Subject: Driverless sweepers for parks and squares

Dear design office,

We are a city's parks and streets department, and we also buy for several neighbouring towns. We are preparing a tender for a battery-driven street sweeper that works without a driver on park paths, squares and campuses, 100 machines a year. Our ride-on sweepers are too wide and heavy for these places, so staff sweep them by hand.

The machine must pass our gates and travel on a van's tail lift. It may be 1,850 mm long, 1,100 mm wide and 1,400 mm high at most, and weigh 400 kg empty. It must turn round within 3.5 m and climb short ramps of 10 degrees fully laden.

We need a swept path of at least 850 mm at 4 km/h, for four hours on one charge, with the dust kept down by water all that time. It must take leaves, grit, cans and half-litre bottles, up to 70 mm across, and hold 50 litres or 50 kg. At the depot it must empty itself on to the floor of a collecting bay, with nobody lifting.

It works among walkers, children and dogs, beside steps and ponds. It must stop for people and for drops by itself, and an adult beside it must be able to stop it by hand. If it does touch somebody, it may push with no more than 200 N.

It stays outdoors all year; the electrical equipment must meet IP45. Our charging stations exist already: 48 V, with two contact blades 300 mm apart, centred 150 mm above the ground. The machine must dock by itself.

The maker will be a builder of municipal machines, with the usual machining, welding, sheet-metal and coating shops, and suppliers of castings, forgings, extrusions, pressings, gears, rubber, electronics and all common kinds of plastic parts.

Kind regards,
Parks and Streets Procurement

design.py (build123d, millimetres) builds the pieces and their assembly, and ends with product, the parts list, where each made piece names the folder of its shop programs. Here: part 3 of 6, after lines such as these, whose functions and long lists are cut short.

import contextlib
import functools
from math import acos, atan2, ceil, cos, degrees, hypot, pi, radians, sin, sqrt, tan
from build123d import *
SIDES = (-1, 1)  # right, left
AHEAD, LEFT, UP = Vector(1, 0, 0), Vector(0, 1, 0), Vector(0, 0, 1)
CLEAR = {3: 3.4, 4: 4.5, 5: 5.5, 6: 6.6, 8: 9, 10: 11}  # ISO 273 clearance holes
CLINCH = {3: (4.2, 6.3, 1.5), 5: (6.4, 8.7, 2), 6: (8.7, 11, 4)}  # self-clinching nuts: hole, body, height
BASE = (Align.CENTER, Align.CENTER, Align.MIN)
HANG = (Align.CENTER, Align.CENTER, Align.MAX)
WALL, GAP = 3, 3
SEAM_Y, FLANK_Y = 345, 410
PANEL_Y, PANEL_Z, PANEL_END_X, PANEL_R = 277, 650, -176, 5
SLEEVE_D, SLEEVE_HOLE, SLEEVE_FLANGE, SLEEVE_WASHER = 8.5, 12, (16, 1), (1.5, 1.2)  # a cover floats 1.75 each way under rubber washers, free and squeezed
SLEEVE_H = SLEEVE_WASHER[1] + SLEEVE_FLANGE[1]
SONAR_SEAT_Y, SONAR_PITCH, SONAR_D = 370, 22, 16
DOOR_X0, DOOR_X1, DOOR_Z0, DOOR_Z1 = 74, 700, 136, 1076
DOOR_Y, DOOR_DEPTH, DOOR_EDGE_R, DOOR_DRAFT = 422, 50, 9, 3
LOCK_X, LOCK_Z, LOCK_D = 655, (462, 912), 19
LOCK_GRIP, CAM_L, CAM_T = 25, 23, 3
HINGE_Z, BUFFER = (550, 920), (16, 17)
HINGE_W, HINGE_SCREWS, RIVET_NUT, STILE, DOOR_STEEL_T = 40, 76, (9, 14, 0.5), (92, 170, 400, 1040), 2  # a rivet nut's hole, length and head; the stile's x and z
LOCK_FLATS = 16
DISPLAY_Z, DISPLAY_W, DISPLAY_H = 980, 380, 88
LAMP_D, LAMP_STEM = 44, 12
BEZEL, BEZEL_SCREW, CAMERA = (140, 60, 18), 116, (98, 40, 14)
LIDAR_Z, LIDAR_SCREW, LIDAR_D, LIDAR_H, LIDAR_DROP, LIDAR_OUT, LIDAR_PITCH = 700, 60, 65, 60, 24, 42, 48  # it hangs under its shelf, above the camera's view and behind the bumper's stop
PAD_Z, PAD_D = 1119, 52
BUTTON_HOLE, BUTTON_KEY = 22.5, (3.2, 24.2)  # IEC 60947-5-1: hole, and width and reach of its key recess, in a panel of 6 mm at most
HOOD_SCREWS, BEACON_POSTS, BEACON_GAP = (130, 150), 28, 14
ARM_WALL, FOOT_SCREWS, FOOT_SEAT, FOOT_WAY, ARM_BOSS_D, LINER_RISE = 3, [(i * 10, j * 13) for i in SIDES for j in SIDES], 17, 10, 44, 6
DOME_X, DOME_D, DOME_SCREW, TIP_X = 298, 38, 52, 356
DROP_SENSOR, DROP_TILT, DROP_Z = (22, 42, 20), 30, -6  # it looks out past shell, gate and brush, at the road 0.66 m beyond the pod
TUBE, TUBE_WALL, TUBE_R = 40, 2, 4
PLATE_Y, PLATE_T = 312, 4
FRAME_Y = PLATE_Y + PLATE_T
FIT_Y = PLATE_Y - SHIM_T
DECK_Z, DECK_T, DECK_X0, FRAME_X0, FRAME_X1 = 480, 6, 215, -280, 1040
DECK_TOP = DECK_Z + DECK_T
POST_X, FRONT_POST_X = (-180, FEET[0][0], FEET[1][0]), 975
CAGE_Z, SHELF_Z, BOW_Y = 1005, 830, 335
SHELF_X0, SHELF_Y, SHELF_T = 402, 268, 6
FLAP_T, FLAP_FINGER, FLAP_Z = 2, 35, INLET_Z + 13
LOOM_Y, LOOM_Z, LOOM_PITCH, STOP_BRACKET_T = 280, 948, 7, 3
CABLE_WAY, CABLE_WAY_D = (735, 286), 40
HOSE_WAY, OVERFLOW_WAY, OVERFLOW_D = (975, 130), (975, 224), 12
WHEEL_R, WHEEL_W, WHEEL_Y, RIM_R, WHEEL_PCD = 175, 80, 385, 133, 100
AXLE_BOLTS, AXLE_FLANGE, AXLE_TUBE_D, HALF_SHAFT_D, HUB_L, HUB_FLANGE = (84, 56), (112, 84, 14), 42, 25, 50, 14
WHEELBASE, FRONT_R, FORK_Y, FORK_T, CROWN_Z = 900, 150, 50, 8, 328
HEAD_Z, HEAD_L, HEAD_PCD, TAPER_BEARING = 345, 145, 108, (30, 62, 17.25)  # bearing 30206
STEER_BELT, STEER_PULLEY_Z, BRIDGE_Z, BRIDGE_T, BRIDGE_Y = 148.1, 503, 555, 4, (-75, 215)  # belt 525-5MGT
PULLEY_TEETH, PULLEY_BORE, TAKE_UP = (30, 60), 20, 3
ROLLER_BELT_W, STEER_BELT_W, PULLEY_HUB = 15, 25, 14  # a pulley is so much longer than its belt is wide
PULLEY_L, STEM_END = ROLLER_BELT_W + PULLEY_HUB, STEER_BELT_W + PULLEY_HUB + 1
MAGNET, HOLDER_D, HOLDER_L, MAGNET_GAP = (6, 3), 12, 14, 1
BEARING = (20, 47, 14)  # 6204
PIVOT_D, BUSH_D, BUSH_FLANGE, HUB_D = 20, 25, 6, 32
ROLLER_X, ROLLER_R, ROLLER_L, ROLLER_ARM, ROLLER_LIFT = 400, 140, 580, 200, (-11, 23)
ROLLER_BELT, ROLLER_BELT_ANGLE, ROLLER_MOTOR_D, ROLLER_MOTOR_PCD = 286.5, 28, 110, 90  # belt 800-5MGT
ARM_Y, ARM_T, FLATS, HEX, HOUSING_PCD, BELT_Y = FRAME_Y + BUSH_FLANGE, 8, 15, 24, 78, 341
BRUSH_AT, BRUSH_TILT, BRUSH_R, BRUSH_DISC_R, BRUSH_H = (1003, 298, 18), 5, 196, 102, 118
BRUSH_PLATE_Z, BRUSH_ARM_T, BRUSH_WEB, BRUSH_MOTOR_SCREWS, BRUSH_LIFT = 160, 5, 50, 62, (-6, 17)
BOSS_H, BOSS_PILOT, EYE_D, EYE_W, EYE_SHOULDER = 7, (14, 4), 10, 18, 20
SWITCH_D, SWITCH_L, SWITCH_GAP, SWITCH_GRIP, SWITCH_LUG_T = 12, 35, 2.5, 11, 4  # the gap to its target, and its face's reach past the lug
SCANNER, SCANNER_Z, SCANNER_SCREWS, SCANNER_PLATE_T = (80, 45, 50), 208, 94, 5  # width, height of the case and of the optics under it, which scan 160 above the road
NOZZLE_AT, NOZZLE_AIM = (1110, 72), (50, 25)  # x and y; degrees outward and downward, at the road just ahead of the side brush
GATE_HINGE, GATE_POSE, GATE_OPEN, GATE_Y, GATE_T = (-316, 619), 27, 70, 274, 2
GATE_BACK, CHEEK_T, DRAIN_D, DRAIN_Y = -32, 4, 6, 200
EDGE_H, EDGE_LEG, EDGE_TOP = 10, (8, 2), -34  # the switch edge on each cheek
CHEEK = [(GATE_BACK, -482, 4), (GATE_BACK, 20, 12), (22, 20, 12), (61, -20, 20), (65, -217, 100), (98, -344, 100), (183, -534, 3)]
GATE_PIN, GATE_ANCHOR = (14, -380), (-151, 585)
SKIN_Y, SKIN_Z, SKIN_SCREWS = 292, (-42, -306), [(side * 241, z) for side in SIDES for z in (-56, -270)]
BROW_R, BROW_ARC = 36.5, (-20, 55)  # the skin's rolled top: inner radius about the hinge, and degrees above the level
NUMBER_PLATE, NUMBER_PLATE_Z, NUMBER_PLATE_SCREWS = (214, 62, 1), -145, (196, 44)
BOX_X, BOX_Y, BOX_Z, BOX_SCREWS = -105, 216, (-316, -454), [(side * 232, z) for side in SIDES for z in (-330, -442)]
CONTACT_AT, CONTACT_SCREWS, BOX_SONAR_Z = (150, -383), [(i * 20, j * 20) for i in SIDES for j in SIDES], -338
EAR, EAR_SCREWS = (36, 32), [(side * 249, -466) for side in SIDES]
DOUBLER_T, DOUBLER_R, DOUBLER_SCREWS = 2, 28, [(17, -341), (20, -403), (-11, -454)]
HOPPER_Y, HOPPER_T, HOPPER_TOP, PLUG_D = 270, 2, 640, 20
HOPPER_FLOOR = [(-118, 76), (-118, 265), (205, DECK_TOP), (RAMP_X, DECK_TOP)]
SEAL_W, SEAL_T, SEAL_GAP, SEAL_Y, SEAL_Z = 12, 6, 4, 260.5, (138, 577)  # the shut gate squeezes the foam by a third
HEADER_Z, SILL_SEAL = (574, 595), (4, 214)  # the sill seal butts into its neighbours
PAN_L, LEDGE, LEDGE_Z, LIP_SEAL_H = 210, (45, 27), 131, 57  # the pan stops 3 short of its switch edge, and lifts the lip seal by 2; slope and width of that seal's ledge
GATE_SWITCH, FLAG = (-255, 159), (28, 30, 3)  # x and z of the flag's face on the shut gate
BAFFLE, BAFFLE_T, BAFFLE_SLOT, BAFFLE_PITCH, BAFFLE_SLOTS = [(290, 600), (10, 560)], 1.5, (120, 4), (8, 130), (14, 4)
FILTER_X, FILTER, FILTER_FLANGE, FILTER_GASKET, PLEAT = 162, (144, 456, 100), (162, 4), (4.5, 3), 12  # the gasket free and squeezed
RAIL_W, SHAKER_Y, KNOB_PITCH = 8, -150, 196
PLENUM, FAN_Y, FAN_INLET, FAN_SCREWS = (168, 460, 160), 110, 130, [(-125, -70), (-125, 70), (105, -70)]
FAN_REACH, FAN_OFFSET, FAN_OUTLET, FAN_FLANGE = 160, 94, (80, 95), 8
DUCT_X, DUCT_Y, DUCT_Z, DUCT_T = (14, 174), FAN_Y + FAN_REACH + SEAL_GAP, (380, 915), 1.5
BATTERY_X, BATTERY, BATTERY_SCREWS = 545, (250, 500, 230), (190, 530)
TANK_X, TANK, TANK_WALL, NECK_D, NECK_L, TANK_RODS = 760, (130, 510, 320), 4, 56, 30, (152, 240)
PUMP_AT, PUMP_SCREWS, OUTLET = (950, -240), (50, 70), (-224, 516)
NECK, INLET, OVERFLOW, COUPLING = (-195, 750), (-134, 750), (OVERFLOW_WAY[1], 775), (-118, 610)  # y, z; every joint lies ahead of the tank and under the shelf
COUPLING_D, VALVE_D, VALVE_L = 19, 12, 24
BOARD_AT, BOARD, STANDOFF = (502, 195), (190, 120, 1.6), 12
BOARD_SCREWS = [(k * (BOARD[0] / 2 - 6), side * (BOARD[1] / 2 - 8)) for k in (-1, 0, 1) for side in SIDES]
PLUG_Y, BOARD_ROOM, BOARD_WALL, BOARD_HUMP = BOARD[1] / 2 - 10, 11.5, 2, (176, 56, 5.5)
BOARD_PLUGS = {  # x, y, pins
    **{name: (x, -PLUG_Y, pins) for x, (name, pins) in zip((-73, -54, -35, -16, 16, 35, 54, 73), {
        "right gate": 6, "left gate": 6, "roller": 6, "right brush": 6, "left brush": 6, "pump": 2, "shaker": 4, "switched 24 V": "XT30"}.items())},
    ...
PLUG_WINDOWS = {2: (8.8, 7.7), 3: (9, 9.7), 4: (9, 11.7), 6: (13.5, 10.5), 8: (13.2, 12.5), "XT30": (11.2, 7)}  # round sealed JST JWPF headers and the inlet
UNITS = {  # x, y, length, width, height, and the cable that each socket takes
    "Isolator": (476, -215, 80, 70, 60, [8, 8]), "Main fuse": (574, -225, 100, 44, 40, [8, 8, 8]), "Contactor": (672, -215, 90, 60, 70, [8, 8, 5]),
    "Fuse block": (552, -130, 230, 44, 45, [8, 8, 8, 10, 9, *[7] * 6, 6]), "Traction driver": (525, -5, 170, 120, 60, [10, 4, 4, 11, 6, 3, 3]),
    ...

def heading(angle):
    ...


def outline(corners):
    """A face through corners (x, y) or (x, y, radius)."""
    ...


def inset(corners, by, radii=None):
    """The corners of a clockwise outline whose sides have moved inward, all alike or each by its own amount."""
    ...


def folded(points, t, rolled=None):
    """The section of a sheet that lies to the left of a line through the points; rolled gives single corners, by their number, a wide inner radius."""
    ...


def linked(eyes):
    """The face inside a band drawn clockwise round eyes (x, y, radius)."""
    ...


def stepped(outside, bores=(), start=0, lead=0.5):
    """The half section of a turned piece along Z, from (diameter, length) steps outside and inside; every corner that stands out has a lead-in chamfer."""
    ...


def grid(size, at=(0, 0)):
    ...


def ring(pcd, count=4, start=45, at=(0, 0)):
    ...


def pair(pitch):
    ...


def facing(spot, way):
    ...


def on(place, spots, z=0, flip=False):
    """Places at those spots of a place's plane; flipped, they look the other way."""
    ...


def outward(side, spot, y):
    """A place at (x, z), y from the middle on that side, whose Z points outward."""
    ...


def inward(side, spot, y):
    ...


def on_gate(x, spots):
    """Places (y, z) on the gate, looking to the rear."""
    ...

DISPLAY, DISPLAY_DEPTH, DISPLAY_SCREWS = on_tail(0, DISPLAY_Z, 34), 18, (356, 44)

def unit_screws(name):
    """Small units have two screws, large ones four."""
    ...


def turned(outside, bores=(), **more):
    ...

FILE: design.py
def make_filter_baffle():
    """A tray under the filter. Its plain front turns the roller's throw down into the hopper; the air doubles back through slots that keep out leaves and film."""
    front, rear = (Vector(x, 0, z) for x, z in BAFFLE)
    slope = (front - rear).normalized()
    screen = Plane(rear + slope * (BAFFLE_PITCH[0] * (BAFFLE_SLOTS[0] + 2) / 2), slope, slope.cross(LEFT))
    with BuildPart() as baffle:
        extrude(Plane.XZ * folded([*BAFFLE, (rear.X, HOPPER_TOP)], BAFFLE_T), HOPPER_Y - HOPPER_T, both=True)
        with BuildSketch(screen):
            with GridLocations(*BAFFLE_PITCH, *BAFFLE_SLOTS):
                SlotOverall(*BAFFLE_SLOT, rotation=90)
        extrude(amount=2 * BAFFLE_T, both=True, mode=Mode.SUBTRACT)
    return baffle.part


def fan_place():
    """On the filter box."""
    return Location((0, FAN_Y, PLENUM[2]), (0, 0, 90))


def make_filter_box():
    (length, width, height), t = PLENUM, HOPPER_T
    x = length / 2 - t
    with BuildPart() as box:
        extrude(Plane.XZ * folded([(-x, 0), (-x, height - t), (x, height - t), (x, 0)], t), width / 2 - t, both=True)
        with Locations(fan_place()):
            Hole(FAN_INLET / 2, 3)
            with Locations(*FAN_SCREWS):
                Hole(CLINCH[5][0] / 2, 3)
        with Locations((0, SHAKER_Y - 55, height)):
            Hole(6.25, 3)
    return box.part


def box_end(width, top=PLENUM[2] + 8):
    return outline([(-width / 2, 0), (-width / 2, top, 4), (width / 2, top, 4), (width / 2, 0)])


def knob_spots():
    return [(x, PLENUM[2] / 2) for x, _ in pair(KNOB_PITCH)]


def make_filter_box_end():
    with BuildPart() as end:
        extrude(box_end(PLENUM[0] + 6, PLENUM[2]), HOPPER_T)
    return end.part


def make_filter_frame():
    """Frames the mouth of the box, behind the right door."""
    with BuildPart() as frame:
        with BuildSketch():
            add(box_end(KNOB_PITCH + 24))
            RectangleRounded(PLENUM[0] - 2 * HOPPER_T, 2 * (PLENUM[2] - HOPPER_T), HOPPER_T, mode=Mode.SUBTRACT)
            with Locations(*knob_spots()):
                Circle(CLINCH[6][0] / 2, mode=Mode.SUBTRACT)
        extrude(amount=HOPPER_T)
    return frame.part


def make_filter_cover():
    """Two knobs free it, and the filter slides out through the right door."""
    with BuildPart() as cover:
        extrude(box_end(KNOB_PITCH + 24), HOPPER_T)
        with Locations(*knob_spots()):
            Hole(CLEAR[6] / 2)
    return cover.part


def make_cover_pad():
    with BuildPart() as pad:
        with BuildSketch():
            RectangleRounded(KNOB_PITCH - 12, PLENUM[2] + 6, 3, align=(Align.CENTER, Align.MIN))
        extrude(amount=SEAL_T)
    return pad.part


def make_filter_rail():
    """Its ramp presses the filter's flange down on its gasket as it slides in."""
    half = PLENUM[1] / 2 - HOPPER_T
    with BuildPart() as rail:
        extrude(outline([(-half, 4), (-half, 12), (half, 12), (half, 0), (40 - half, 0)]), RAIL_W / 2, both=True)
    return rail.part


def fan_mouth():
    """The middle of the blower's outlet, on the face of the duct."""
    return inward(1, (FILTER_X - FAN_OFFSET, HOPPER_TOP + HOPPER_T + PLENUM[2] + FAN_OUTLET[1] / 2), DUCT_Y)


def make_exhaust_duct():
    """Leads the blower's air down past the hopper and out over the axle, away from the electronics."""
    (x0, x1), (low, top), t, y = DUCT_X, DUCT_Z, DUCT_T, DUCT_Y
    with BuildPart() as duct:
        extrude(Plane.XY.offset(low) * folded([(x0, PLATE_Y), (x0, y), (x1, y), (x1, PLATE_Y)], t), top - low - 2 * t)
        extrude(Plane.YZ.offset(x0 + 2 * t) * folded([(PLATE_Y, top), (y, top), (y, top - 10)], t), x1 - x0 - 4 * t)
        with BuildSketch(Plane(fan_mouth())):
            RectangleRounded(*FAN_OUTLET, 3)
        extrude(amount=-t, mode=Mode.SUBTRACT)
    return duct.part


def make_duct_back():
    """Closes the duct above the side plate."""
    (x0, x1), top = DUCT_X, DUCT_Z[1] + 4
    with BuildPart() as back:
        extrude(outline([(x0 - 4, DECK_Z), (x0 - 4, top, 4), (x1 + 4, top, 4), (x1 + 4, DECK_Z)]), DUCT_T)
    return back.part


def make_duct_seal():
    with BuildPart() as seal:
        with BuildSketch():
            RectangleRounded(*[side + 2 * FAN_FLANGE for side in FAN_OUTLET], 4)
            RectangleRounded(*FAN_OUTLET, 3, mode=Mode.SUBTRACT)
        extrude(amount=SEAL_T)
    return seal.part


def make_floor_seal():
    """The shut gate stands clear of it, so whatever presses it is in the way, and turns the gate back."""
    with BuildPart() as seal:
        Box(2 * (HOPPER_Y - HOPPER_T) - 1, 24, 20, align=BASE)
    return seal.part


def ledge_place():
    """On top of the lip seal's ledge, at the hopper's front wall; its Y runs down the slope."""
    return Location((HOPPER_FLOOR[0][0] - HOPPER_T, 0, LEDGE_Z), (0, -LEDGE[0], 90)) * Pos(0, 0, HOPPER_T)


def make_seal_ledge():
    with BuildPart() as ledge:
        Box(2 * (HOPPER_Y - HOPPER_T), LEDGE[1], HOPPER_T, align=(Align.CENTER, Align.MIN, Align.MAX))
    return ledge.part


def lip_seal_outline():
    """Notched for the sill seals and their flanges."""
    wide, narrow, notch = HOPPER_Y - HOPPER_T - 0.5, SEAL_Y - SEAL_W / 2 - 1, LIP_SEAL_H - 14
    half = [(wide, 0), (wide, notch), (narrow, notch), (narrow, LIP_SEAL_H)]
    return [(x, y, 1) for x, y in half] + [(-x, y, 1) for x, y in half[::-1]]


def make_lip_seal():
    """Its tip stands on the shut gate's floor, and the litter's weight presses it tighter."""
    with BuildPart() as seal:
        extrude(outline(lip_seal_outline()), FLAP_T)
    return seal.part


def make_gate_flag():
    with BuildPart() as flag:
        with BuildSketch():
            RectangleRounded(*FLAG[:2], 2)
        extrude(amount=FLAG[2])
    return flag.part


def foam_strip(length):
    with BuildPart() as seal:
        Box(SEAL_W, length, SEAL_T, align=BASE)
    return seal.part


def make_side_seal():
    return foam_strip(SEAL_Z[1] - SEAL_Z[0])


def make_top_seal():
    return foam_strip(2 * SEAL_Y + SEAL_W)


def make_sill_seal():
    return foam_strip(SILL_SEAL[1] - SILL_SEAL[0])


def tank_port(spot, out=0):
    """A place (y, z) on the tank's front face."""
    return Location((TANK[0] / 2 + out, spot[0], spot[1] - DECK_TOP), (0, 90, 0))


@functools.cache
def tank_body(wall):
    length, width, height = TANK
    with BuildPart() as body:
        with BuildSketch(Plane.YZ):
            with Locations((0, height / 2)):
                RectangleRounded(width - 2 * wall, height - 2 * wall, 20 - wall)
        extrude(amount=length / 2 - wall, both=True)
        fillet(body.faces().filter_by(Plane.YZ).edges(), 15 - wall)
        with GridLocations(length + 68, width / 3, 2, 2):  # flutes keep the flanks from warping
            Cylinder(40 + wall, height, align=BASE, mode=Mode.SUBTRACT)
        with Locations(tank_port(NECK, -10)):
            Cylinder(NECK_D / 2 - wall, NECK_L + 10 - wall, align=BASE)
        fillet([e for e in body.edges().filter_by(GeomType.CIRCLE) if abs(e.radius - NECK_D / 2 + wall) < 0.01 and e.center().X < length / 2 + 1], 4 + wall)
        fillet(body.faces().sort_by(Axis.X)[-1].edges(), 7 - wall)
    return body.part


def tank_holes():
    return [(40, [tank_port(NECK, NECK_L)]), (16, [tank_port(OUTLET)]), (OVERFLOW_D + 8, [tank_port(OVERFLOW)]), (VALVE_D + 0.5, [tank_port(INLET)])]


def make_water_tank():
    with BuildPart() as tank:
        add(tank_body(0))
        add(tank_body(TANK_WALL), mode=Mode.SUBTRACT)
        for d, places in tank_holes():
            with Locations(*places):
                Hole(d / 2, 8)
    return tank.part


def make_tank_clamp():
    with BuildPart() as clamp:
        with BuildSketch():
            RectangleRounded(TANK_RODS[0] + 20, 30, 5)
            with Locations(*pair(TANK_RODS[0])):
                Circle(CLEAR[6] / 2, mode=Mode.SUBTRACT)
        extrude(amount=4)
    return clamp.part


def make_control_board():
    with BuildPart() as board:
        with BuildSketch():
            Rectangle(*BOARD[:2])
            with Locations(*BOARD_SCREWS):
                Circle(1.6, mode=Mode.SUBTRACT)
        extrude(amount=BOARD[2])
    return board.part


def make_board_cover():
    """From the shelf's face. Its posts hold the board down, and the sealed headers stand in its windows."""
    (length, width, t), wall = BOARD, BOARD_WALL
    face = STANDOFF - SHELF_T + t
    with BuildPart() as cover:
        with BuildSketch():
            RectangleRounded(length + 1 + 2 * wall, width + 1 + 2 * wall, 3)
        extrude(amount=face + BOARD_ROOM + wall)
        fillet(cover.faces().sort_by(Axis.Z)[-1].edges(), 1.5)
        with Locations((0, 0, face + BOARD_ROOM)):  # over the converter and the capacitors
            Box(BOARD_HUMP[0] + 2 * wall, BOARD_HUMP[1] + 2 * wall, BOARD_HUMP[2] + wall, align=BASE)
            Box(*BOARD_HUMP, align=BASE, mode=Mode.SUBTRACT)
        Box(length + 1, width + 1, face + BOARD_ROOM, align=BASE, mode=Mode.SUBTRACT)
        with Locations(*[(x, y, face) for x, y in BOARD_SCREWS]):
            Cylinder(3.5, BOARD_ROOM, align=BASE)
            Hole(CLEAR[3] / 2)
        with BuildSketch(Plane.XY.offset(face + BOARD_ROOM)):
            for x, y, pins in BOARD_PLUGS.values():
                with Locations((x, y)):
                    Rectangle(*PLUG_WINDOWS[pins])
        extrude(amount=wall, mode=Mode.SUBTRACT)
    return cover.part


# ---------------------------------------------------------------- Tail gate: its back and floor swing out from under the litter

def make_gate_pan():
    toe, heel = (Vector(x, 0, z) for x, z, _ in (CHEEK[-1], CHEEK[0]))
    slope = (heel - toe).normalized()
    lip = heel - slope * PAN_L
    with BuildPart() as pan:
        extrude(Plane.XZ * folded([(GATE_BACK, 8), CHEEK[0], (lip.X, lip.Z)], GATE_T), GATE_Y, both=True)
        with Locations(*on_gate(GATE_BACK, SKIN_SCREWS + BOX_SCREWS)):
            Hole(CLINCH[6][0] / 2, 4)
        with Locations(*on(on_gate(GATE_BACK, [(0, NUMBER_PLATE_Z)])[0], grid(NUMBER_PLATE_SCREWS))):
            Hole(CLINCH[3][0] / 2, 4)
        with Locations(*on_gate(GATE_BACK, EAR_SCREWS)):
            Hole(CLINCH[5][0] / 2, 4)
        with Locations(*[facing(lip + slope * 30 + Vector(0, side * DRAIN_Y), slope.rotate(Axis.Y, 90)) for side in SIDES]):  # wet litter drains behind the lip seal
            Cylinder(DRAIN_D / 2, 4 * GATE_T, mode=Mode.SUBTRACT)
    return pan.part


def cheek_outline(back):
    """With its leading edge set so far back."""
    return outline(inset(CHEEK, [0, 0, 0, back, back, back, 0], [radius + back * (k in (4, 5)) for k, (_, _, radius) in enumerate(CHEEK)]))


def make_gate_cheek():
    with BuildPart() as cheek:
        extrude(cheek_outline(EDGE_H), CHEEK_T)
        Hole(PIVOT_D / 2 + 1)
        with Locations(GATE_PIN):
            Hole(BOSS_PILOT[0] / 2 + 0.15)
        with Locations(*DOUBLER_SCREWS):
            Hole(2.5)
    return cheek.part


def make_cheek_doubler():
    """Stiffens the cheek round the ram's boss, whose weld it leaves free."""
    top, middle, bottom = DOUBLER_SCREWS
    with BuildPart() as doubler:
        extrude(linked([(*top, 12), (*GATE_PIN, DOUBLER_R), (*middle, 16), (*bottom, 12), (*GATE_PIN, DOUBLER_R)]), DOUBLER_T)
        with Locations(GATE_PIN):
            Hole(16)
        with Locations(*DOUBLER_SCREWS):
            Hole(CLEAR[5] / 2)
    return doubler.part


def make_gate_edge():
    """As it lies, clipped over a cheek's leading edge, where that shears past the hopper's side."""
    (leg, t), lip, heel = EDGE_LEG, Vector(CHEEK[-1][:2]), Vector(CHEEK[0][:2])
    with BuildPart() as edge:
        with BuildSketch(Plane.XY.offset(-t)):
            add(cheek_outline(0))
            add(cheek_outline(EDGE_H + leg), mode=Mode.SUBTRACT)
            split(bisect_by=Plane.XZ.offset(-EDGE_TOP))
            split(bisect_by=Plane(lip, z_dir=(lip - heel).rotate(Axis.Z, 90)).offset(GATE_T + 4))
        extrude(amount=CHEEK_T + 2 * t)
        extrude(cheek_outline(EDGE_H), CHEEK_T, mode=Mode.SUBTRACT)
    return edge.part


def make_gate_skin():
    """Its top is rolled about the hinge, so that the slot under the display panel stays narrower than 4 mm at every angle."""
    (shoulder, bottom), face, (low, high) = SKIN_Z, GATE_BACK - GATE_T, BROW_ARC
    knee = heading(180 - (low + high) / 2) * (BROW_R / cos(radians(high - low) / 2))
    crease = knee.Y + (GATE_BACK - knee.X) / tan(radians(low))
    end = heading(180 - high) * BROW_R + heading(90 - high) * 3
    with BuildPart() as skin:
        extrude(Plane.XY.offset(bottom) * folded([(face + 16, SKIN_Y), (face, SKIN_Y), (face, -SKIN_Y), (face + 16, -SKIN_Y)], GATE_T), shoulder - bottom)
        extrude(Plane.XZ * folded([(GATE_BACK, shoulder), (GATE_BACK, crease), tuple(knee), tuple(end)], GATE_T, {2: BROW_R}), PANEL_Y, both=True)
        with Locations(*on_gate(face, SKIN_SCREWS)):
            Hole(CLEAR[6] / 2, 4)
        with Locations(*on(on_gate(face, [(0, NUMBER_PLATE_Z)])[0], grid(NUMBER_PLATE_SCREWS))):
            Hole(CLEAR[4] / 2, 4)
    return skin.part


def make_number_plate():
    with BuildPart() as plate:
        with BuildSketch():
            RectangleRounded(*NUMBER_PLATE[:2], 6)
            with Locations(*grid(NUMBER_PLATE_SCREWS)):
                Circle(CLEAR[3] / 2, mode=Mode.SUBTRACT)
        extrude(amount=NUMBER_PLATE[2])
    return plate.part


def make_dock_box():
    (top, bottom), t, y = BOX_Z, GATE_T, BOX_Y
    foot, rim, tongue = GATE_BACK - t, BOX_Y + 28, CONTACT_AT[0] - 3
    with BuildPart() as box:
        extrude(Plane.XY.offset(bottom) * folded([(foot, rim), (foot, y), (BOX_X, y), (BOX_X, -y), (foot, -y), (foot, -rim)], t), top - bottom - 2 * t)
        extrude(Plane.XZ * folded([(foot, top), (BOX_X, top), (BOX_X, top - 20)], t), y - 2 * t, both=True)
        extrude(Plane.XZ * folded([(BOX_X, bottom), (BOX_X, bottom - 6), (BOX_X + 10, bottom - 24)], t), tongue, both=True)  # guides the dock's blades under the contacts
        with BuildSketch(Plane.YZ.offset(BOX_X)):
            with Locations(*[(side * (tongue + 2), bottom + 16) for side in SIDES]):
                SlotOverall(24, 4, rotation=90)
            with Locations(*[(side * CONTACT_AT[0] + y, CONTACT_AT[1] + z) for side in SIDES for y, z in CONTACT_SCREWS]):
                Circle(CLEAR[4] / 2)
            with Locations(*[(x, BOX_SONAR_Z) for x, _ in pair(SONAR_PITCH)]):
                Circle(SONAR_D / 2)
        extrude(amount=t, mode=Mode.SUBTRACT)
        with BuildSketch(Plane.XZ):  # vents, which also let the cables out
            with Locations(*[(BOX_X + 34, (top + bottom) / 2 + z) for z in (-52, -30, 30, 52)]):
                SlotOverall(40, 12)
        extrude(amount=y, both=True, mode=Mode.SUBTRACT)
        with BuildSketch(Plane.YZ.offset(foot)):  # ears that reach the pan's stiff corners
            with Locations(*[(y - side * 9, z + 6) for side, (y, z) in zip(SIDES, EAR_SCREWS)]):
                RectangleRounded(*EAR, 6)
        extrude(amount=t)
        for d, spots in ((6, BOX_SCREWS), (5, EAR_SCREWS)):
            with Locations(*on_gate(foot, spots)):
                Hole(CLEAR[d] / 2, 4)
    return box.part


# ---------------------------------------------------------------- Standard parts and bought units

CAP_HEAD = {4: (7, 3), 5: (8.5, 4), 6: (10, 5), 8: (13, 6), 10: (16, 8)}  # head and key
BUTTON_HEAD = {3: (5.7, 2), 4: (7.6, 2.5), 5: (9.5, 3), 6: (10.5, 4)}
HEXAGON = {6: (10, 4, 7), 8: (13, 5.3, 9.2), 10: (16, 6.4, 11.4), 12: (18, 7.5, 6)}  # across flats, bolt head, nut


def make_screw(standard, d, length):
    with BuildPart() as screw:
        Cylinder(d / 2, length, align=HANG)
        chamfer(screw.edges().sort_by(Axis.Z)[0], min(0.12 * d, 0.6))
        key, top = 0, 0
        if standard == "ISO4762":
            key, top = CAP_HEAD[d][1], d
            Cylinder(CAP_HEAD[d][0] / 2, d, align=BASE)
        elif standard == "ISO7380":
            (head, key), top = BUTTON_HEAD[d], 0.55 * d
            revolve(Plane.XZ * outline([(0, 0), (head / 2, 0), (0.42 * head, top, 0.4 * d), (0, top)]))
        elif standard == "ISO10642":
            key = BUTTON_HEAD[d][1]
            Cone(d / 2, 1.12 * d, 0.62 * d, align=HANG)
        elif standard == "TAPPING":
            key, top = 0.7 * d, 0.83 * d
            revolve(Plane.XZ * outline([(0, 0), (0.95 * d, 0), (0.95 * d, top, 1.2), (0, top)]))
        elif standard == "ISO4017":
            with BuildSketch():
                RegularPolygon(HEXAGON[d][0] / 2, 6, major_radius=False)
            extrude(amount=HEXAGON[d][1])
        elif standard == "ISO4026":
            key = d / 2
        if key:
            with BuildSketch(Plane.XY.offset(top)):
                RegularPolygon(key / 2, 6, major_radius=False)
            extrude(amount=-0.4 * d, mode=Mode.SUBTRACT)
    return screw.part


def make_nut(d):
    with BuildPart() as nut:
        with BuildSketch():
            RegularPolygon(HEXAGON[d][0] / 2, 6, major_radius=False)
            Circle(d / 2, mode=Mode.SUBTRACT)
        extrude(amount=HEXAGON[d][2])
    return nut.part


def make_ring(bore, outside, width):
    return turned([(outside, width)], [(bore, width)], lead=0)


def socket(d, code):
    """The socket for the plug on a cable of that diameter, on z = 0. Two ribs, so many degrees apart, key it."""
    with BuildPart() as collar:
        revolve(stepped([(d + 6, SOCKET_H + 2.5)], [(0, 2.5), (d + 2.4, SOCKET_H)], start=-2.5, lead=0.4))
        with PolarLocations(d / 2 + 1.2, 2, 0, 2 * code):
            Box(1.6, 1.2, SOCKET_H - 1, align=BASE)
    return collar.part


def sockets(piece):
    """A unit's sockets in their places; no two on it have the same key."""
    return [place * socket(d, 170 - 7 * k) for k, (d, place) in enumerate(SOCKETS[piece])]


def unit_sockets(name):
    """The sockets on a unit's lid, in as many rows as they need."""
    _, _, length, width, height, cables = UNITS[name]
    count = 16 * len(cables) // (length - 24) + 1
    rows, each = [(k - (count - 1) / 2) * (width - 40) / max(count - 1, 1) for k in range(count)], ceil(len(cables) / count)
    return list(zip(cables, [Pos((k - (each - 1) / 2) * (length - 24) / each, y, height) for y in rows for k in range(each)]))


SOCKET_H = 6
SOCKETS = {  # the cable's diameter, and the socket's place on the unit
    **{name: unit_sockets(name) for name in UNITS},
    **dict.fromkeys(("Bumper switch", "Gate switch"), [(4, Pos(0, 0, SWITCH_L - SOCKET_H))]),
    "Scanner": [(d, facing((side * 18, SCANNER[1] / 2, 22), (0, 1, 0))) for d, side in zip((6, 4), SIDES)],
    "Lift ram": [(5, facing((135, 0, 40), (1, 0, 0)))],
    "Gate ram": [(5, facing((24, 0, -13.5), (0, 0, -1)))],
    "Transaxle": [(11, facing((135, 122, -200), (0, 1, 0))), *[(6, facing((135, 110, z), (0, 1, 0))) for z in (-242, -266)]],  # motor, encoder, brake
    "Roller motor": [(9, facing((0, 0, -255), (0, 0, -1)))],
    "Brush motor": [(7, facing((14, -43, 38), (0, -1, 0)))],
    "Steering servo": [(7, facing((0, -30, -170), (0, -1, 0)))],
    "Steering encoder": [(4, facing((0, -18, 14), (0, -1, 0)))],
    "Blower": [(6, facing((0, -50, 140), (0, -1, 0))), (4, facing((0, -50, 120), (0, -1, 0)))],
    "Shaker": [(4, facing((0, -18, 20), (0, -1, 0)))],
    "Pump": [(5, facing((44, -22, 30), (0, -1, 0)))],
    "Lamp": [(3, facing((0, 0, -16), (0, 0, -1)))],
    "Beacon": [(4, facing((BEACON_POSTS, 0, 0), (0, 0, -1)))],
    "Stop button": [(5, facing((0, 0, -45), (0, 0, -1)))],
    **dict.fromkeys(("Panel unit", "Reset button"), [(4, facing((0, 0, -24), (0, 0, -1)))]),
    "Sonar": [(4, facing((0, 0, -10), (0, 0, -1)))],
    "Side sonar": [(4, facing((SONAR_PITCH / 2, 0, -WALL - 10), (0, 0, -1)))],
    "Stereo camera": [(4, facing((0, 0, 0), (0, 0, -1)))],
    "Dome camera": [(4, facing((-DOME_D / 2, 0, 7), (-1, 0, 0))), (3, facing((DOME_D / 2, 0, 8.5), (1, 0, 0)))],
    "Drop sensor": [(3, Pos(0, 0, DROP_SENSOR[2]))],
    "Satellite antenna": [(3, facing((-30, 0, 12), (-1, 0, 0)))],
    "Display": [(6, facing((0, 0, 0), (0, 0, -1)))],
    "Lidar": [(6, facing((LIDAR_D / 2, 0, 13), (1, 0, 0)))],
    "Charging contact": [(7, facing((side * 28, 28, -22), (side, 0, 0))) for side in SIDES],
}


def make_shoulder_screw():
    return turned([(8, 13), (EYE_D - 0.04, EYE_SHOULDER), (16, 7)], [(0, 36), (5.5, 4)], start=-13, lead=0.3)


def make_clinch_nut(d):
    hole, body, height = CLINCH[d]
    return turned([(hole, 0.9), (body, height)], [(d, height + 0.9)], start=-0.9, lead=0)


def make_door_buffer():
    with BuildPart() as buffer:
        Cone(0.42 * BUFFER[0], BUFFER[0] / 2, BUFFER[1], align=HANG)
    return buffer.part


def make_key():
    with BuildPart() as key:
        with BuildSketch(Plane.YZ.offset(PULLEY_BORE / 2 - 3.5)):
            SlotOverall(22, 6, rotation=90)
        extrude(amount=6)
    return key.part


def keyed_shaft(steps, start, d, key, key_z, tapped=0):
    """A unit's output shaft with its DIN 6885 key (width, proud, length), and a tapped hole in its end."""
    with BuildPart() as shaft:
        length = sum(step[1] for step in steps)
        revolve(stepped(steps, [(0, length - 22), (tapped, 22)] if tapped else (), start=start))
        with Locations((d / 2, 0, key_z)):
            Box(2 * key[1], key[0], key[2])
    return shaft.part


def make_transaxle():
    """Along Z, which points to the robot's right: gearbox and differential in the middle, motor and brake ahead of the left tube."""
    with BuildPart() as axle:
        revolve(stepped([(AXLE_TUBE_D, 25), (56, 255), (110, 100), (56, 255), (AXLE_TUBE_D, 25)], start=-330))
        extrude(linked([(0, 0, 85), (135, 60, 66)]), 40, both=True)
        with Locations((135, 60, -40)):
            Cylinder(62, 190, align=HANG)
            Cylinder(50, 240, align=HANG)
        for side in SIDES:
            with Locations((0, 0, side * (FIT_Y - AXLE_FLANGE[2] / 2))):
                Box(*AXLE_FLANGE)
                with Locations(*grid(AXLE_BOLTS)):
                    Hole(5, 8)
                Hole(15.05, 32)
        chamfer([e for e in axle.edges().filter_by(Axis.X) if abs(abs(e.center().Z) - FIT_Y) < 0.01], 3)
        add(sockets("Transaxle"))
    return axle.part


def make_half_shaft():
    return keyed_shaft([(30, 50), (HALF_SHAFT_D - 0.02, HUB_L - 1)], -HUB_L - 50, HALF_SHAFT_D, (8, 3, 40), -HUB_L / 2, 10)


def rim_bed():
    half = WHEEL_W / 2 - 2
    return [(RIM_R, half), (RIM_R, half - 4), (123, half - 6), (121, 18), (107, 14), (107, -14), (121, -18), (123, 6 - half), (RIM_R, 4 - half), (RIM_R, -half)]

def make_rear_rim():
    half = WHEEL_W / 2 - 2
    with BuildPart() as rim:
        revolve(Plane.XZ * outline([(25.1, 0), (25.1, 4), (64, 4, 8), (82, 17, 14), (101, 2), (103, 17, 3), (117, 21, 3), (119, half - 2, 4), *rim_bed(),
                                    (119, 2 - half), (117, -21), (103, -17), (102, -4), (82, 12, 10), (66, 0)]))
        with Locations(*ring(WHEEL_PCD)):
            Hole(CLEAR[10] / 2)
        with Locations(*ring(WHEEL_PCD, start=0)):
            Hole(4)
    return rim.part


def make_rear_tyre():
    half = WHEEL_W / 2
    with BuildPart() as tyre:
        revolve(Plane.XZ * outline([*rim_bed(), (RIM_R + 6, -half), (WHEEL_R, -half, 20), (WHEEL_R, half, 20), (RIM_R + 6, half)]))
        for z in (-12, 12):
            revolve(Plane.XZ * outline([(WHEEL_R - 3, z - 1.5), (WHEEL_R - 3, z + 1.5), (WHEEL_R + 1, z + 2), (WHEEL_R + 1, z - 2)]), mode=Mode.SUBTRACT)
        with Locations((0, 0, 9 - half), (0, 0, half - 9)), PolarLocations(WHEEL_R, 36, 5):
            Box(14, 3, 24, mode=Mode.SUBTRACT)
    return tyre.part


def make_hub_cap():
    with BuildPart() as cap:
        revolve(Plane.XZ * outline([(18, 4), (20.3, 4), (20.3, 10), (27, 10), (26, 22, 5), (0, 22), (0, 19), (18, 19)]))
    return cap.part


def make_front_rim():
    _, seat, width = BEARING
    half = WHEEL_W / 2
    side = [(20, half - width), (seat / 2, half - width), (seat / 2, half), (34, half), (36, 4, 8), (104, 4, 8), (106, half - 2), (112, half - 2)]
    with BuildPart() as rim:
        revolve(Plane.XZ * outline(side + [(r, -z, *more) for r, z, *more in side[::-1]]))
    return rim.part


def make_front_tyre():
    half = WHEEL_W / 2
    with BuildPart() as tyre:
        revolve(Plane.XZ * outline([(112, -half), (FRONT_R, -half, 22), (FRONT_R, half, 22), (112, half)]))
    return tyre.part


def make_bearing_ring(inner):
    """The inner ring is drawn with the track of its balls, the outer one with its seals."""
    bore, outside, width = BEARING
    if inner:
        return turned([(28.6, 3), (39, width - 6), (28.6, 3)], [(bore, width)], lead=0)
    return turned([(outside, width)], [(29.2, 2.97), (39.06, width - 5.94), (29.2, 2.97)], lead=0)


def make_taper_bearing(cone):
    """The cone's back face is z = 0, the cup's is the far one."""
    bore, outside, width = TAPER_BEARING
    with BuildPart() as race:
        revolve(Plane.XZ * outline([(bore / 2, 0), (21, 0), (21, 2), (27.9, 3.25), (24.3, 16), (bore / 2, 16)] if cone else [(28, 3.25), (outside / 2, 3.25), (outside / 2, width), (24, width)]))
    return race.part


def make_locknut():
    with BuildPart() as nut:
        revolve(stepped([(45, 9)], [(30, 9)]))
        with PolarLocations(22.5, 4):
            Box(4, 5, 20, mode=Mode.SUBTRACT)
    return nut.part


def pulley_radius(teeth):
    return teeth * 5 / pi / 2 - 0.57  # 5MGT


def pulley_screw(belt):
    return -20, 0, belt + PULLEY_HUB - 4


def make_pulley(teeth, belt):
    """For a belt of that width; the smaller of a pair has the flanges."""
    radius, length = pulley_radius(teeth), belt + PULLEY_HUB
    with BuildPart() as pulley:
        with BuildSketch():
            Circle(radius)
            with PolarLocations(radius - 0.6, teeth):
                Circle(1.55, mode=Mode.SUBTRACT)
        extrude(amount=belt + 6)
        if teeth == PULLEY_TEETH[0]:
            with Locations((0, 0, 0), (0, 0, belt + 4.5)):
                Cylinder(27, 1.5, align=BASE)
        Cylinder(20, length, align=BASE)
        Hole(PULLEY_BORE / 2)
        with Locations((PULLEY_BORE / 2, 0)):
            Box(5.6, 6, length, align=BASE, mode=Mode.SUBTRACT)
        with Locations(Location(pulley_screw(belt), (0, -90, 0))):
            Hole(2.5, 12)
    return pulley.part


def make_belt(span, width):  # its teeth are left out
    small, large = (pulley_radius(teeth) for teeth in PULLEY_TEETH)
    with BuildPart() as belt:
        extrude(linked([(0, 0, large + 1.8), (span, 0, small + 1.8)]), width)
        extrude(linked([(0, 0, large), (span, 0, small)]), width, mode=Mode.SUBTRACT)
    return belt.part


def make_steering_servo():
    """Its face is z = 0 and its shaft points to +Z."""
    with BuildPart() as servo:
        revolve(stepped([(80, 95), (50, 3)], start=-95))
        with BuildSketch(Plane.XY.offset(-95)):
            RectangleRounded(60, 60, 8)
        extrude(amount=-145)  # motor and brake
        Hole(PULLEY_BORE / 2 + 0.05, 30)
        with Locations(*ring(70)):
            Hole(3, 14)
        add(sockets("Steering servo"))
    return servo.part


def make_motor_shaft(length):
    return keyed_shaft([(PULLEY_BORE - 0.02, length + 28)], -28, PULLEY_BORE, (6, 2.5, 22), length - 15)


def make_roller_motor():
    with BuildPart() as motor:
        revolve(stepped([(90, 25), (ROLLER_MOTOR_D, 160), (100, 50), (ROLLER_MOTOR_D, 20), (50, 4)], start=-255, lead=2))
        with Locations((0, 0, -150)), PolarLocations(ROLLER_MOTOR_D / 2, 16):
            Box(8, 8, 140, mode=Mode.SUBTRACT)
        Hole(PULLEY_BORE / 2 + 0.05, 30)
        with Locations(*ring(ROLLER_MOTOR_PCD)):
            Hole(4, 16)
        add(sockets("Roller motor"))
    return motor.part


def make_encoder():
    with BuildPart() as encoder:
        with BuildSketch():
            SlotOverall(58, 20)
        extrude(amount=3)
        revolve(stepped([(20, 5), (36, 24)], start=-5))
        with Locations((0, 0, STEER_PULLEY_Z + STEM_END + HOLDER_L + MAGNET_GAP - BRIDGE_Z - BRIDGE_T)):
            Cylinder(HOLDER_D / 2 + 0.15, 10, align=HANG, mode=Mode.SUBTRACT)
        with Locations(*pair(46)):
            Hole(CLEAR[5] / 2)
        add(sockets("Steering encoder"))
    return encoder.part


def make_roller_brush():
    """Eight rows of bristles in a vee on a core with a hexagon bore, between anti-wrap discs."""
    half = ROLLER_L / 2
    with BuildPart() as roller:
        revolve(stepped([(44, 14), (130, 3), (80, ROLLER_L), (130, 3), (44, 14)], start=-half - 17, lead=0))
        for k in range(10):
            with Locations((0, 0, (k - 4.5) * ROLLER_L / 10)), PolarLocations(ROLLER_R / 2 + 18.8, 8, 6 * abs(k - 4.5) - 3):
                Box(ROLLER_R - 38, 10, ROLLER_L / 10 - 4)
        with BuildSketch():
            RegularPolygon(HEX / 2 + 0.15, 6, major_radius=False, rotation=30)
        extrude(amount=400, both=True, mode=Mode.SUBTRACT)
        with Locations(Location((-22, 0, -half - 10), (0, -90, 0))):
            Hole(2.5, 12)
    return roller.part


def make_brush_motor():
    with BuildPart() as motor:
        with BuildSketch():
            RectangleRounded(88, 86, 14)
        extrude(amount=55)
        revolve(stepped([(85, 100), (78, 13)], start=55, lead=2))
        Hole(11.05, 30)
        with Locations(*grid((BRUSH_MOTOR_SCREWS, BRUSH_MOTOR_SCREWS - 10))):
            Hole(3, 14)
        add(sockets("Brush motor"))
    return motor.part


def make_brush_shaft():
    return keyed_shaft([(22, 43), (15.98, 31)], -28, 16, (5, 2, 24), 30, 8)


def make_brush_disc():
    with BuildPart() as disc:
        revolve(Plane.XZ * outline([(8, 0), (BRUSH_DISC_R, 0), (BRUSH_DISC_R - 3, 14, 5), (34, 22, 10), (28, 32), (8, 32)]))
        with Locations((8, 0)):
            Box(4.6, 5, 32, align=BASE, mode=Mode.SUBTRACT)
    return disc.part


def make_brush_bristles():
    tufts = 44
    with BuildPart() as bristles:
        for z, radius, groove in ((0, BRUSH_R, 7), (BRUSH_H, BRUSH_DISC_R - 1, 8)):
            with BuildSketch(Plane.XY.offset(z)):
                add(outline([tuple(heading(360 * (k + part) / tufts) * (radius - cut))[:2] for k in range(tufts) for part, cut in ((0, groove), (0.25, 0), (0.75, 0))]))
        loft(ruled=True)
        Cone(BRUSH_R - 45, BRUSH_DISC_R - 35, BRUSH_H, align=BASE, mode=Mode.SUBTRACT)
    return bristles.part


def ram_eye():
    with BuildPart() as eye:
        Cylinder(10, EYE_W, rotation=(90, 0, 0))
        Box(20, 12, 12, align=(Align.MIN, Align.CENTER, Align.CENTER))
        Cylinder(EYE_D / 2 + 0.03, EYE_W, rotation=(90, 0, 0), mode=Mode.SUBTRACT)
    return eye.part


def make_lift_ram():
    """From its rear eye along X: gear case, tube, and the motor beside it."""
    with BuildPart() as ram:
        add(ram_eye())
        with BuildSketch(Plane.YZ.offset(17)):
            with Locations((0, 20)):
                SlotCenterToCenter(40, 33, rotation=90)
        extrude(amount=33)
        for z, d, length in ((0, 30, 142), (40, 32, 85)):
            with Locations(Location((50, 0, z), (0, 90, 0))):
                Cylinder(d / 2, length, align=BASE)
        with Locations(Location((60, 0, 0), (0, 90, 0))):
            Cylinder(9.05, 140, align=BASE, mode=Mode.SUBTRACT)
        add(sockets("Lift ram"))
    return ram.part


def make_lift_rod():
    """Its shoulder is z = 0, with an M8 stud beyond."""
    return turned([(18, 135), (8, 14)], start=-135)


def make_gate_ram():
    with BuildPart() as ram:
        add(ram_eye())
        with Locations(Rot(0, 90, 0)):
            add(turned([(27, 345)], [(0, 140), (13.1, 205)], start=14, lead=1))
        add(sockets("Gate ram"))
    return ram.part


def make_gate_rod(d=13, length=215):
    with BuildPart() as rod:
        add(ram_eye())
        with Locations(Location((12, 0, 0), (0, 90, 0))):
            Cylinder(d / 2, length - 12, align=BASE)
        with Locations(Location((12, 0, 0), (0, 90, 0))):
            add(make_ring(d, 30, 10), mode=Mode.SUBTRACT)
    return rod.part


def make_shaft_collar():
    with BuildPart() as collar:
        revolve(stepped([(40, 12)], [(PIVOT_D + 0.04, 12)]))
        with Locations(Location((20, 0, 6), (0, 90, 0))):
            Hole(2.5, 12)
    return collar.part


def make_switch():
    """Its sensing face is z = 0."""
    with BuildPart() as switch:
        revolve(stepped([(SWITCH_D, SWITCH_L - SOCKET_H)]))
        add(sockets("Bumper switch"))
    return switch.part


def make_scanner():
    """Its flange lies on z = 0; the optics hang under the case."""
    width, case, optics = SCANNER
    with BuildPart() as scanner:
        Box(width, case, width, align=BASE)
        fillet(scanner.edges().filter_by(Axis.Y).group_by(Axis.Z)[-1], 12)
        Box(SCANNER_SCREWS + 14, 30, 4, align=BASE)
        with Locations(*pair(SCANNER_SCREWS)):
            Hole(CLEAR[5] / 2)
        with Locations(facing((0, -case / 2, width / 2), (0, -1, 0))):
            Cone(32, 38, optics, align=BASE)
        add(sockets("Scanner"))
    return scanner.part


def make_nozzle():
    """A bulkhead stem along Z, and an angled tip."""
    bend = Location((0, 0, 11), (0, 90 - NOZZLE_AIM[1], 0))
    with BuildPart() as nozzle:
        revolve(stepped([(7, 10), (10, 18), (15, 5), (12, 12)], [(3, 41), (0, 4)], start=-28, lead=0.3))
        with Locations(bend):
            Cylinder(3.5, 13, align=BASE)
            Cylinder(1, 13, align=BASE, mode=Mode.SUBTRACT)
    return nozzle.part


def shaker_screws():
    return [(0, SHAKER_Y + y) for y, _ in pair(60)]


def make_filter():
    length, width, height = FILTER
    count = (width - 24) // PLEAT
    with BuildPart() as panel:
        Box(FILTER_FLANGE[0], width, FILTER_FLANGE[1], align=BASE)
        Box(length, width, height, align=BASE)
        with BuildSketch(Plane.YZ):  # pleats, open to the hopper and to the fan in turn
            with GridLocations(PLEAT, 0, count, 1):
                Polygon((-4, 0), (4, 0), (0, height - 8), align=None)
            with GridLocations(PLEAT, 0, count - 1, 1):
                Polygon((0, 8), (4, height), (-4, height), align=None)
        extrude(amount=length / 2 - 8, both=True, mode=Mode.SUBTRACT)
        with Locations((0, 0, height)):  # the shaker's bar
            Box(30, width, 8, align=BASE)
        with Locations(*[(x, y, height + 8) for x, y in shaker_screws()]):
            Hole(2, 7.5)
    return panel.part


def make_filter_gasket():
    with BuildPart() as gasket:
        with BuildSketch():
            Rectangle(FILTER_FLANGE[0], FILTER[1])
            Rectangle(FILTER_FLANGE[0] - 20, FILTER[1] - 20, mode=Mode.SUBTRACT)
        extrude(amount=FILTER_GASKET[0])
    return gasket.part


def make_star_knob():
    with BuildPart() as knob:
        revolve(stepped([(6, 15), (14, 12), (32, 10)], start=-15))
        with PolarLocations(19, 6):
            Cylinder(6, 22, align=BASE, mode=Mode.SUBTRACT)
    return knob.part


def make_shaker():
    with BuildPart() as shaker:
        Box(30, 72, 3, align=BASE)
        with Locations((0, 0, 20)):
            Cylinder(18, 70, rotation=(0, 90, 0))
        with Locations((0, -30), (0, 30)):
            Hole(CLEAR[4] / 2)
        add(sockets("Shaker"))
    return shaker.part


def make_blower():
    width, height = FAN_OUTLET
    with BuildPart() as blower:
        with BuildSketch():  # three feet
            add([linked([(0, 0, 30), (*spot, 9)]) for spot in FAN_SCREWS])
        extrude(amount=3)
        with Locations((FAN_REACH - 3, FAN_OFFSET, height / 2)):
            Box(6, width + 2 * FAN_FLANGE, height + 2 * FAN_FLANGE)
        for wall, mode in ((0, Mode.ADD), (2, Mode.SUBTRACT)):
            with BuildSketch(Plane.XY.offset(5 * wall)):
                with Locations((0, 12)):
                    Circle(122 - wall)
                with Locations((FAN_REACH / 2 + wall, FAN_OFFSET)):
                    Rectangle(FAN_REACH, width - 2 * wall)
            extrude(amount=height - 6 * wall, mode=mode)
        with Locations((FAN_REACH - 1, FAN_OFFSET, 0)), GridLocations(0, 9, 1, 8):  # finger guard
            Box(2, 2, height, align=BASE)
        revolve(stepped([(100, 62)], start=height, lead=3))
        Hole(FAN_INLET / 2, 11)
        Hole(6.05, 125)
        with Locations(*FAN_SCREWS):
            Hole(CLEAR[5] / 2, 4)
        add(sockets("Blower"))
    return blower.part


def make_impeller():
    with BuildPart() as impeller:
        revolve(stepped([(190, 2), (12, 36)], start=86, lead=0))
        revolve(stepped([(190, 2)], [(FAN_INLET, 2)], start=14, lead=0))
        with Locations((0, 0, 16)), PolarLocations(76, 9):
            Box(44, 2, 70, align=BASE, rotation=(0, 0, -55))
    return impeller.part


def make_battery():
    length, width, height = BATTERY
    with BuildPart() as battery:
        with BuildSketch():
            RectangleRounded(length, width, 8)
        extrude(amount=height)
        Box(length - 20, width + 56, 4, align=BASE)
        with Locations(*grid(BATTERY_SCREWS)):
            Hole(CLEAR[6] / 2)
        with Locations(*[(x, y, height) for x, y in battery_terminals()]):
            Cylinder(11, 12, align=BASE)
    return battery.part


def battery_terminals():
    return [(-90, -180), (-50, -180), (60, 180)]  # plus, minus, CAN


def pump_ports():
    return [(-14, y, 68) for y in (16, 0, -16)]  # in, and two out


def make_pump():
    with BuildPart() as pump:
        Box(66, 84, 4, align=BASE)
        with Locations(Location((-32, 0, 30), (0, 90, 0))):
            add(turned([(54, 40), (44, 56)], lead=2))
        with Locations(*pump_ports()):
            Cylinder(4, 24, align=HANG)
        with Locations(*grid(PUMP_SCREWS)):
            Hole(CLEAR[5] / 2)
        add(sockets("Pump"))
    return pump.part


def make_tank_cap():
    return turned([(NECK_D + 10, 22)], [(NECK_D - 2.4, 18), (0, 4)], start=-18, lead=1)


def make_tank_fitting(hose):
    """A rubber plug, 2 mm oversize, whose bead opens behind the tank's wall."""
    return turned([(hose + 12, 4), (hose + 10, TANK_WALL + 1), (hose + 16, 4), (hose + 4, 10)], [(hose - 2, TANK_WALL + 19)], start=-TANK_WALL - 5, lead=1)


def make_float_valve():
    """Its float chamber seals on the inside of the tank's wall, at z = 0, and passes through the neck."""
    return turned([(30, 60), (VALVE_D, VALVE_L)], [(6, VALVE_L + 60)], start=-60)


def make_cap_clip():
    with BuildPart() as clip:
        Cylinder(NECK_D / 2 + 5.3, 9, align=BASE)
        with Locations((NECK_D / 2 + 8.5, 0, 4.5)):
            Cylinder(4.2, 22, rotation=(90, 0, 0))
        Hole(NECK_D / 2 + 4.5)
    return clip.part


def make_fill_coupling():
    return turned([(12, 10), (COUPLING_D, 10), (26, 6), (16, 26)], [(6, 52)], start=-20)


def make_cable_liner():
    """From under the roof bow up into the arm's foot."""
    length = PAD_Z + LINER_RISE - CAGE_Z - TUBE
    return turned([(18, 2), (FOOT_WAY + 0.3, length)], [(7, length + 2)], start=-length - 2, lead=0)


def make_cover_sleeve():
    """It stands on the frame; the cover's outside is z = 0."""
    return turned([(SLEEVE_D, WALL + SLEEVE_WASHER[1]), SLEEVE_FLANGE], [(5.3, WALL + SLEEVE_H)], start=-WALL, lead=0)


def make_grommet():
    return turned([(CABLE_WAY_D + 4, 2), (CABLE_WAY_D, DECK_T), (CABLE_WAY_D + 8, 2)], [(CABLE_WAY_D - 6, DECK_T + 4)], start=-2, lead=0)


def make_blanking_plug():
    return turned([(PLUG_D + 3, 1.5), (PLUG_D, HOPPER_T), (PLUG_D + 6, 1.5)], start=-1.5, lead=0)


def make_small_grommet(wall, bore, hole=12.5):
    return turned([(hole + 2.5, 1.5), (hole, wall), (hole + 5.5, 2)], [(bore, wall + 3.5)], start=-1.5 - wall, lead=0)


def make_oval_grommet():
    with BuildPart() as grommet:
        for z, height, width, mode in ((-1.5, 1.5, 15, Mode.ADD), (0, GATE_T, 12, Mode.ADD), (GATE_T, 1.5, 15, Mode.ADD), (-2, 8, 9, Mode.SUBTRACT)):
            with BuildSketch(Plane.XY.offset(z)):
                SlotCenterToCenter(28, width)
            extrude(amount=height, mode=mode)
    return grommet.part


def make_unit(name):
    """A boxed electrical unit on a flanged base."""
    _, _, length, width, height, _ = UNITS[name]
    with BuildPart() as unit:
        Box(length, width, 3, align=BASE)
        with BuildSketch():
            RectangleRounded(length - 20, width, 4)
        extrude(amount=height)
        if width >= 74:  # cooling ribs
            with Locations((0, 0, 8)), GridLocations(10, width, (length - 36) // 10, 2):
                Box(5, 12, height, align=BASE, mode=Mode.SUBTRACT)
        add(sockets(name))
        with Locations(*unit_screws(name)):
            Hole(CLEAR[4] / 2)
        if name == "Isolator":
            with Locations((0, -width / 2 - 10, height / 2)):
                Box(44, 20, 12)
    return unit.part


def make_lamp():
    with BuildPart() as lamp:
        revolve(Plane.XZ * outline([(0, -16), (LAMP_STEM / 2, -16), (LAMP_STEM / 2, 0), (LAMP_D / 2, 0), (LAMP_D / 2, 7, 5), (9, 12, 20), (0, 12)]))
        add(sockets("Lamp"))
    return lamp.part


def make_beacon():
    with BuildPart() as beacon:
        revolve(Plane.XZ * outline([(0, 0), (38, 0), (37, 32, 12), (14, 39, 30), (0, 39)]))
        with Locations(*ring(2 * BEACON_POSTS, 3, 60)):
            Hole(2, 10)
        add(sockets("Beacon"))
    return beacon.part


def make_stop_button():
    with BuildPart() as button:
        revolve(Plane.XZ * outline([(0, -45), (10, -45), (10, -14), (11, -14), (11, 0), (15, 0), (15, 10), (9, 10), (9, 16), (20, 16), (20, 27, 5), (0, 29)]))
        with Locations((11, 0)):
            Box(3.2, BUTTON_KEY[0] - 0.3, WALL + STOP_BRACKET_T - 0.5, align=HANG)
        add(sockets("Stop button"))
    return button.part


def make_panel_unit(head):
    """A 22 mm device whose head has those steps."""
    with BuildPart() as device:
        revolve(stepped([(20, 10), (22, 14), *head], start=-24))
        add(sockets("Panel unit"))
    return device.part


def make_sonar():
    """Its body lies behind the cover, on z = 0, and its two transducers look through."""
    with BuildPart() as sonar:
        with BuildSketch():
            SlotCenterToCenter(SONAR_PITCH, SONAR_D + 4)
        extrude(amount=-10)
        with Locations(*pair(SONAR_PITCH)):
            add(turned([(SONAR_D - 0.2, 9)], [(0, 6), (10, 3)]))
        add(sockets("Sonar"))
    return sonar.part


def make_side_sonar():
    """Sits in a recess of the shell, on z = 0, with two pegs through it."""
    with BuildPart() as sonar:
        with BuildSketch():
            SlotCenterToCenter(SONAR_PITCH, SONAR_D + 4)
        extrude(amount=14)
        with Locations(*pair(SONAR_PITCH)):
            Cylinder(SONAR_D / 2 - 0.1, WALL + 10, align=HANG)
            with Locations((0, 0, 14)):
                Hole(6, 2)
        add(sockets("Side sonar"))
    return sonar.part


def make_stereo_camera():
    with BuildPart() as camera:
        Box(*CAMERA, align=BASE)
        with Locations(*pair(64)):
            Cylinder(8, CAMERA[2] + 2, align=BASE)
        add(sockets("Stereo camera"))
    return camera.part


def make_dome_camera():
    """Its flange rests on the lid's bosses, at z = 0."""
    with BuildPart() as camera:
        revolve(Plane.XZ * outline([(0, -36), (DOME_D / 2, -36, DOME_D / 2 - 1), (DOME_D / 2, 14), (0, 14)]))
        with BuildSketch():
            SlotOverall(DOME_SCREW + 10, 12, rotation=90)
        extrude(amount=3)
        with Locations(*[(0, side * DOME_SCREW / 2) for side in SIDES]):
            Hole(2)
        add(sockets("Dome camera"))
    return camera.part


def make_block(piece, length, width, height):
    with BuildPart() as block:
        Box(length, width, height, align=BASE)
        fillet(block.edges().filter_by(Axis.Z), 2)
        add(sockets(piece))
    return block.part


def make_display():
    with BuildPart() as display:
        Box(DISPLAY_W - 4, DISPLAY_H - 4, DISPLAY_DEPTH, align=BASE)
        with Locations(*grid(DISPLAY_SCREWS)):
            Hole(2, 10)
        add(sockets("Display"))
    return display.part


def make_lidar():
    with BuildPart() as lidar:
        revolve(stepped([(LIDAR_D, 28), (LIDAR_D - 12, LIDAR_H - 28)], lead=3))
        with Locations(*pair(LIDAR_PITCH)):
            Hole(2, 10)
        add(sockets("Lidar"))
    return lidar.part


def make_charging_contact():
    """An insulating block behind the box's face, with a sprung shoe that hangs below it."""
    with BuildPart() as contact:
        Box(56, 76, 30, align=HANG)
        extrude(Plane.YZ * folded([(-30, -22), (-98, -22), (-104, -4)], 3), 16, both=True)
        with Locations(*CONTACT_SCREWS):
            Hole(2, 10)
        add(sockets("Charging contact"))
    return contact.part


def hinge_axis():
    return DOOR_X0 - 26, FLANK_Y - 11  # x, y


def make_hinge_leaf():
    """About its pin, with +Y toward the post that it is screwed to; its wide holes let the door's gaps be set."""
    x, reach = POST_X[1] - hinge_axis()[0], hinge_axis()[1] - FRAME_Y - TUBE - RIVET_NUT[2]
    with BuildPart() as leaf:
        with Locations((x, reach - 1.5)):
            Box(28, 3, HINGE_SCREWS + 22)
        with Locations(*[outward(1, (x, z), reach) for z, _ in pair(HINGE_SCREWS)]):
            Hole(4.25)
        for side in SIDES:
            extrude(Plane.XY.offset(side * (HINGE_W / 2 + 2.2) - 2) * linked([(0, 0, 6), (-3, reach - 8, 7)]), 4)
        Cylinder(2.5, HINGE_W + 8)
    return leaf.part


def make_rivet_nut():
    hole, length, head = RIVET_NUT
    return turned([(hole, length), (13, head)], [(6, length + head)], start=-length, lead=0)


def make_hinge_neck():
    """The gooseneck, which reaches round the door's rim to the stile."""
    face = hinge_axis()[1] - DOOR_Y + WALL + DOOR_STEEL_T
    with BuildPart() as neck:
        with BuildSketch():
            add(folded([(2, 0), (2, 32), (45, 32), (45, face), (100, face)], 4))
            Circle(5.5)
            Circle(2.55, mode=Mode.SUBTRACT)
        extrude(amount=HINGE_W / 2, both=True)
    return neck.part


def make_lock_barrel():
    with BuildPart() as barrel:
        revolve(stepped([(LOCK_D, 13), (23, 3)], [(12.1, 16)], start=-13))
        with Locations(*pair(LOCK_FLATS + 4)):
            Box(4, LOCK_D, 13, align=HANG, mode=Mode.SUBTRACT)
    return barrel.part


def make_lock_core():
    with BuildPart() as core:
        revolve(stepped([(6, CAM_T + 8), (12, LOCK_GRIP + 4)], start=-LOCK_GRIP - CAM_T - 8, lead=0.3))
        with Locations((0, 0, -LOCK_GRIP)):
            Box(8, 8, CAM_T - 0.2, align=HANG)
        with Locations((0, 0, 4)):
            Box(7, 2, 14, align=HANG, mode=Mode.SUBTRACT)
    return core.part


def make_lock_cam():
    with BuildPart() as cam:
        extrude(linked([(0, 0, 9), (CAM_L, 0, 7)]), -CAM_T)
        Box(8.1, 8.1, 20, mode=Mode.SUBTRACT)
    return cam.part
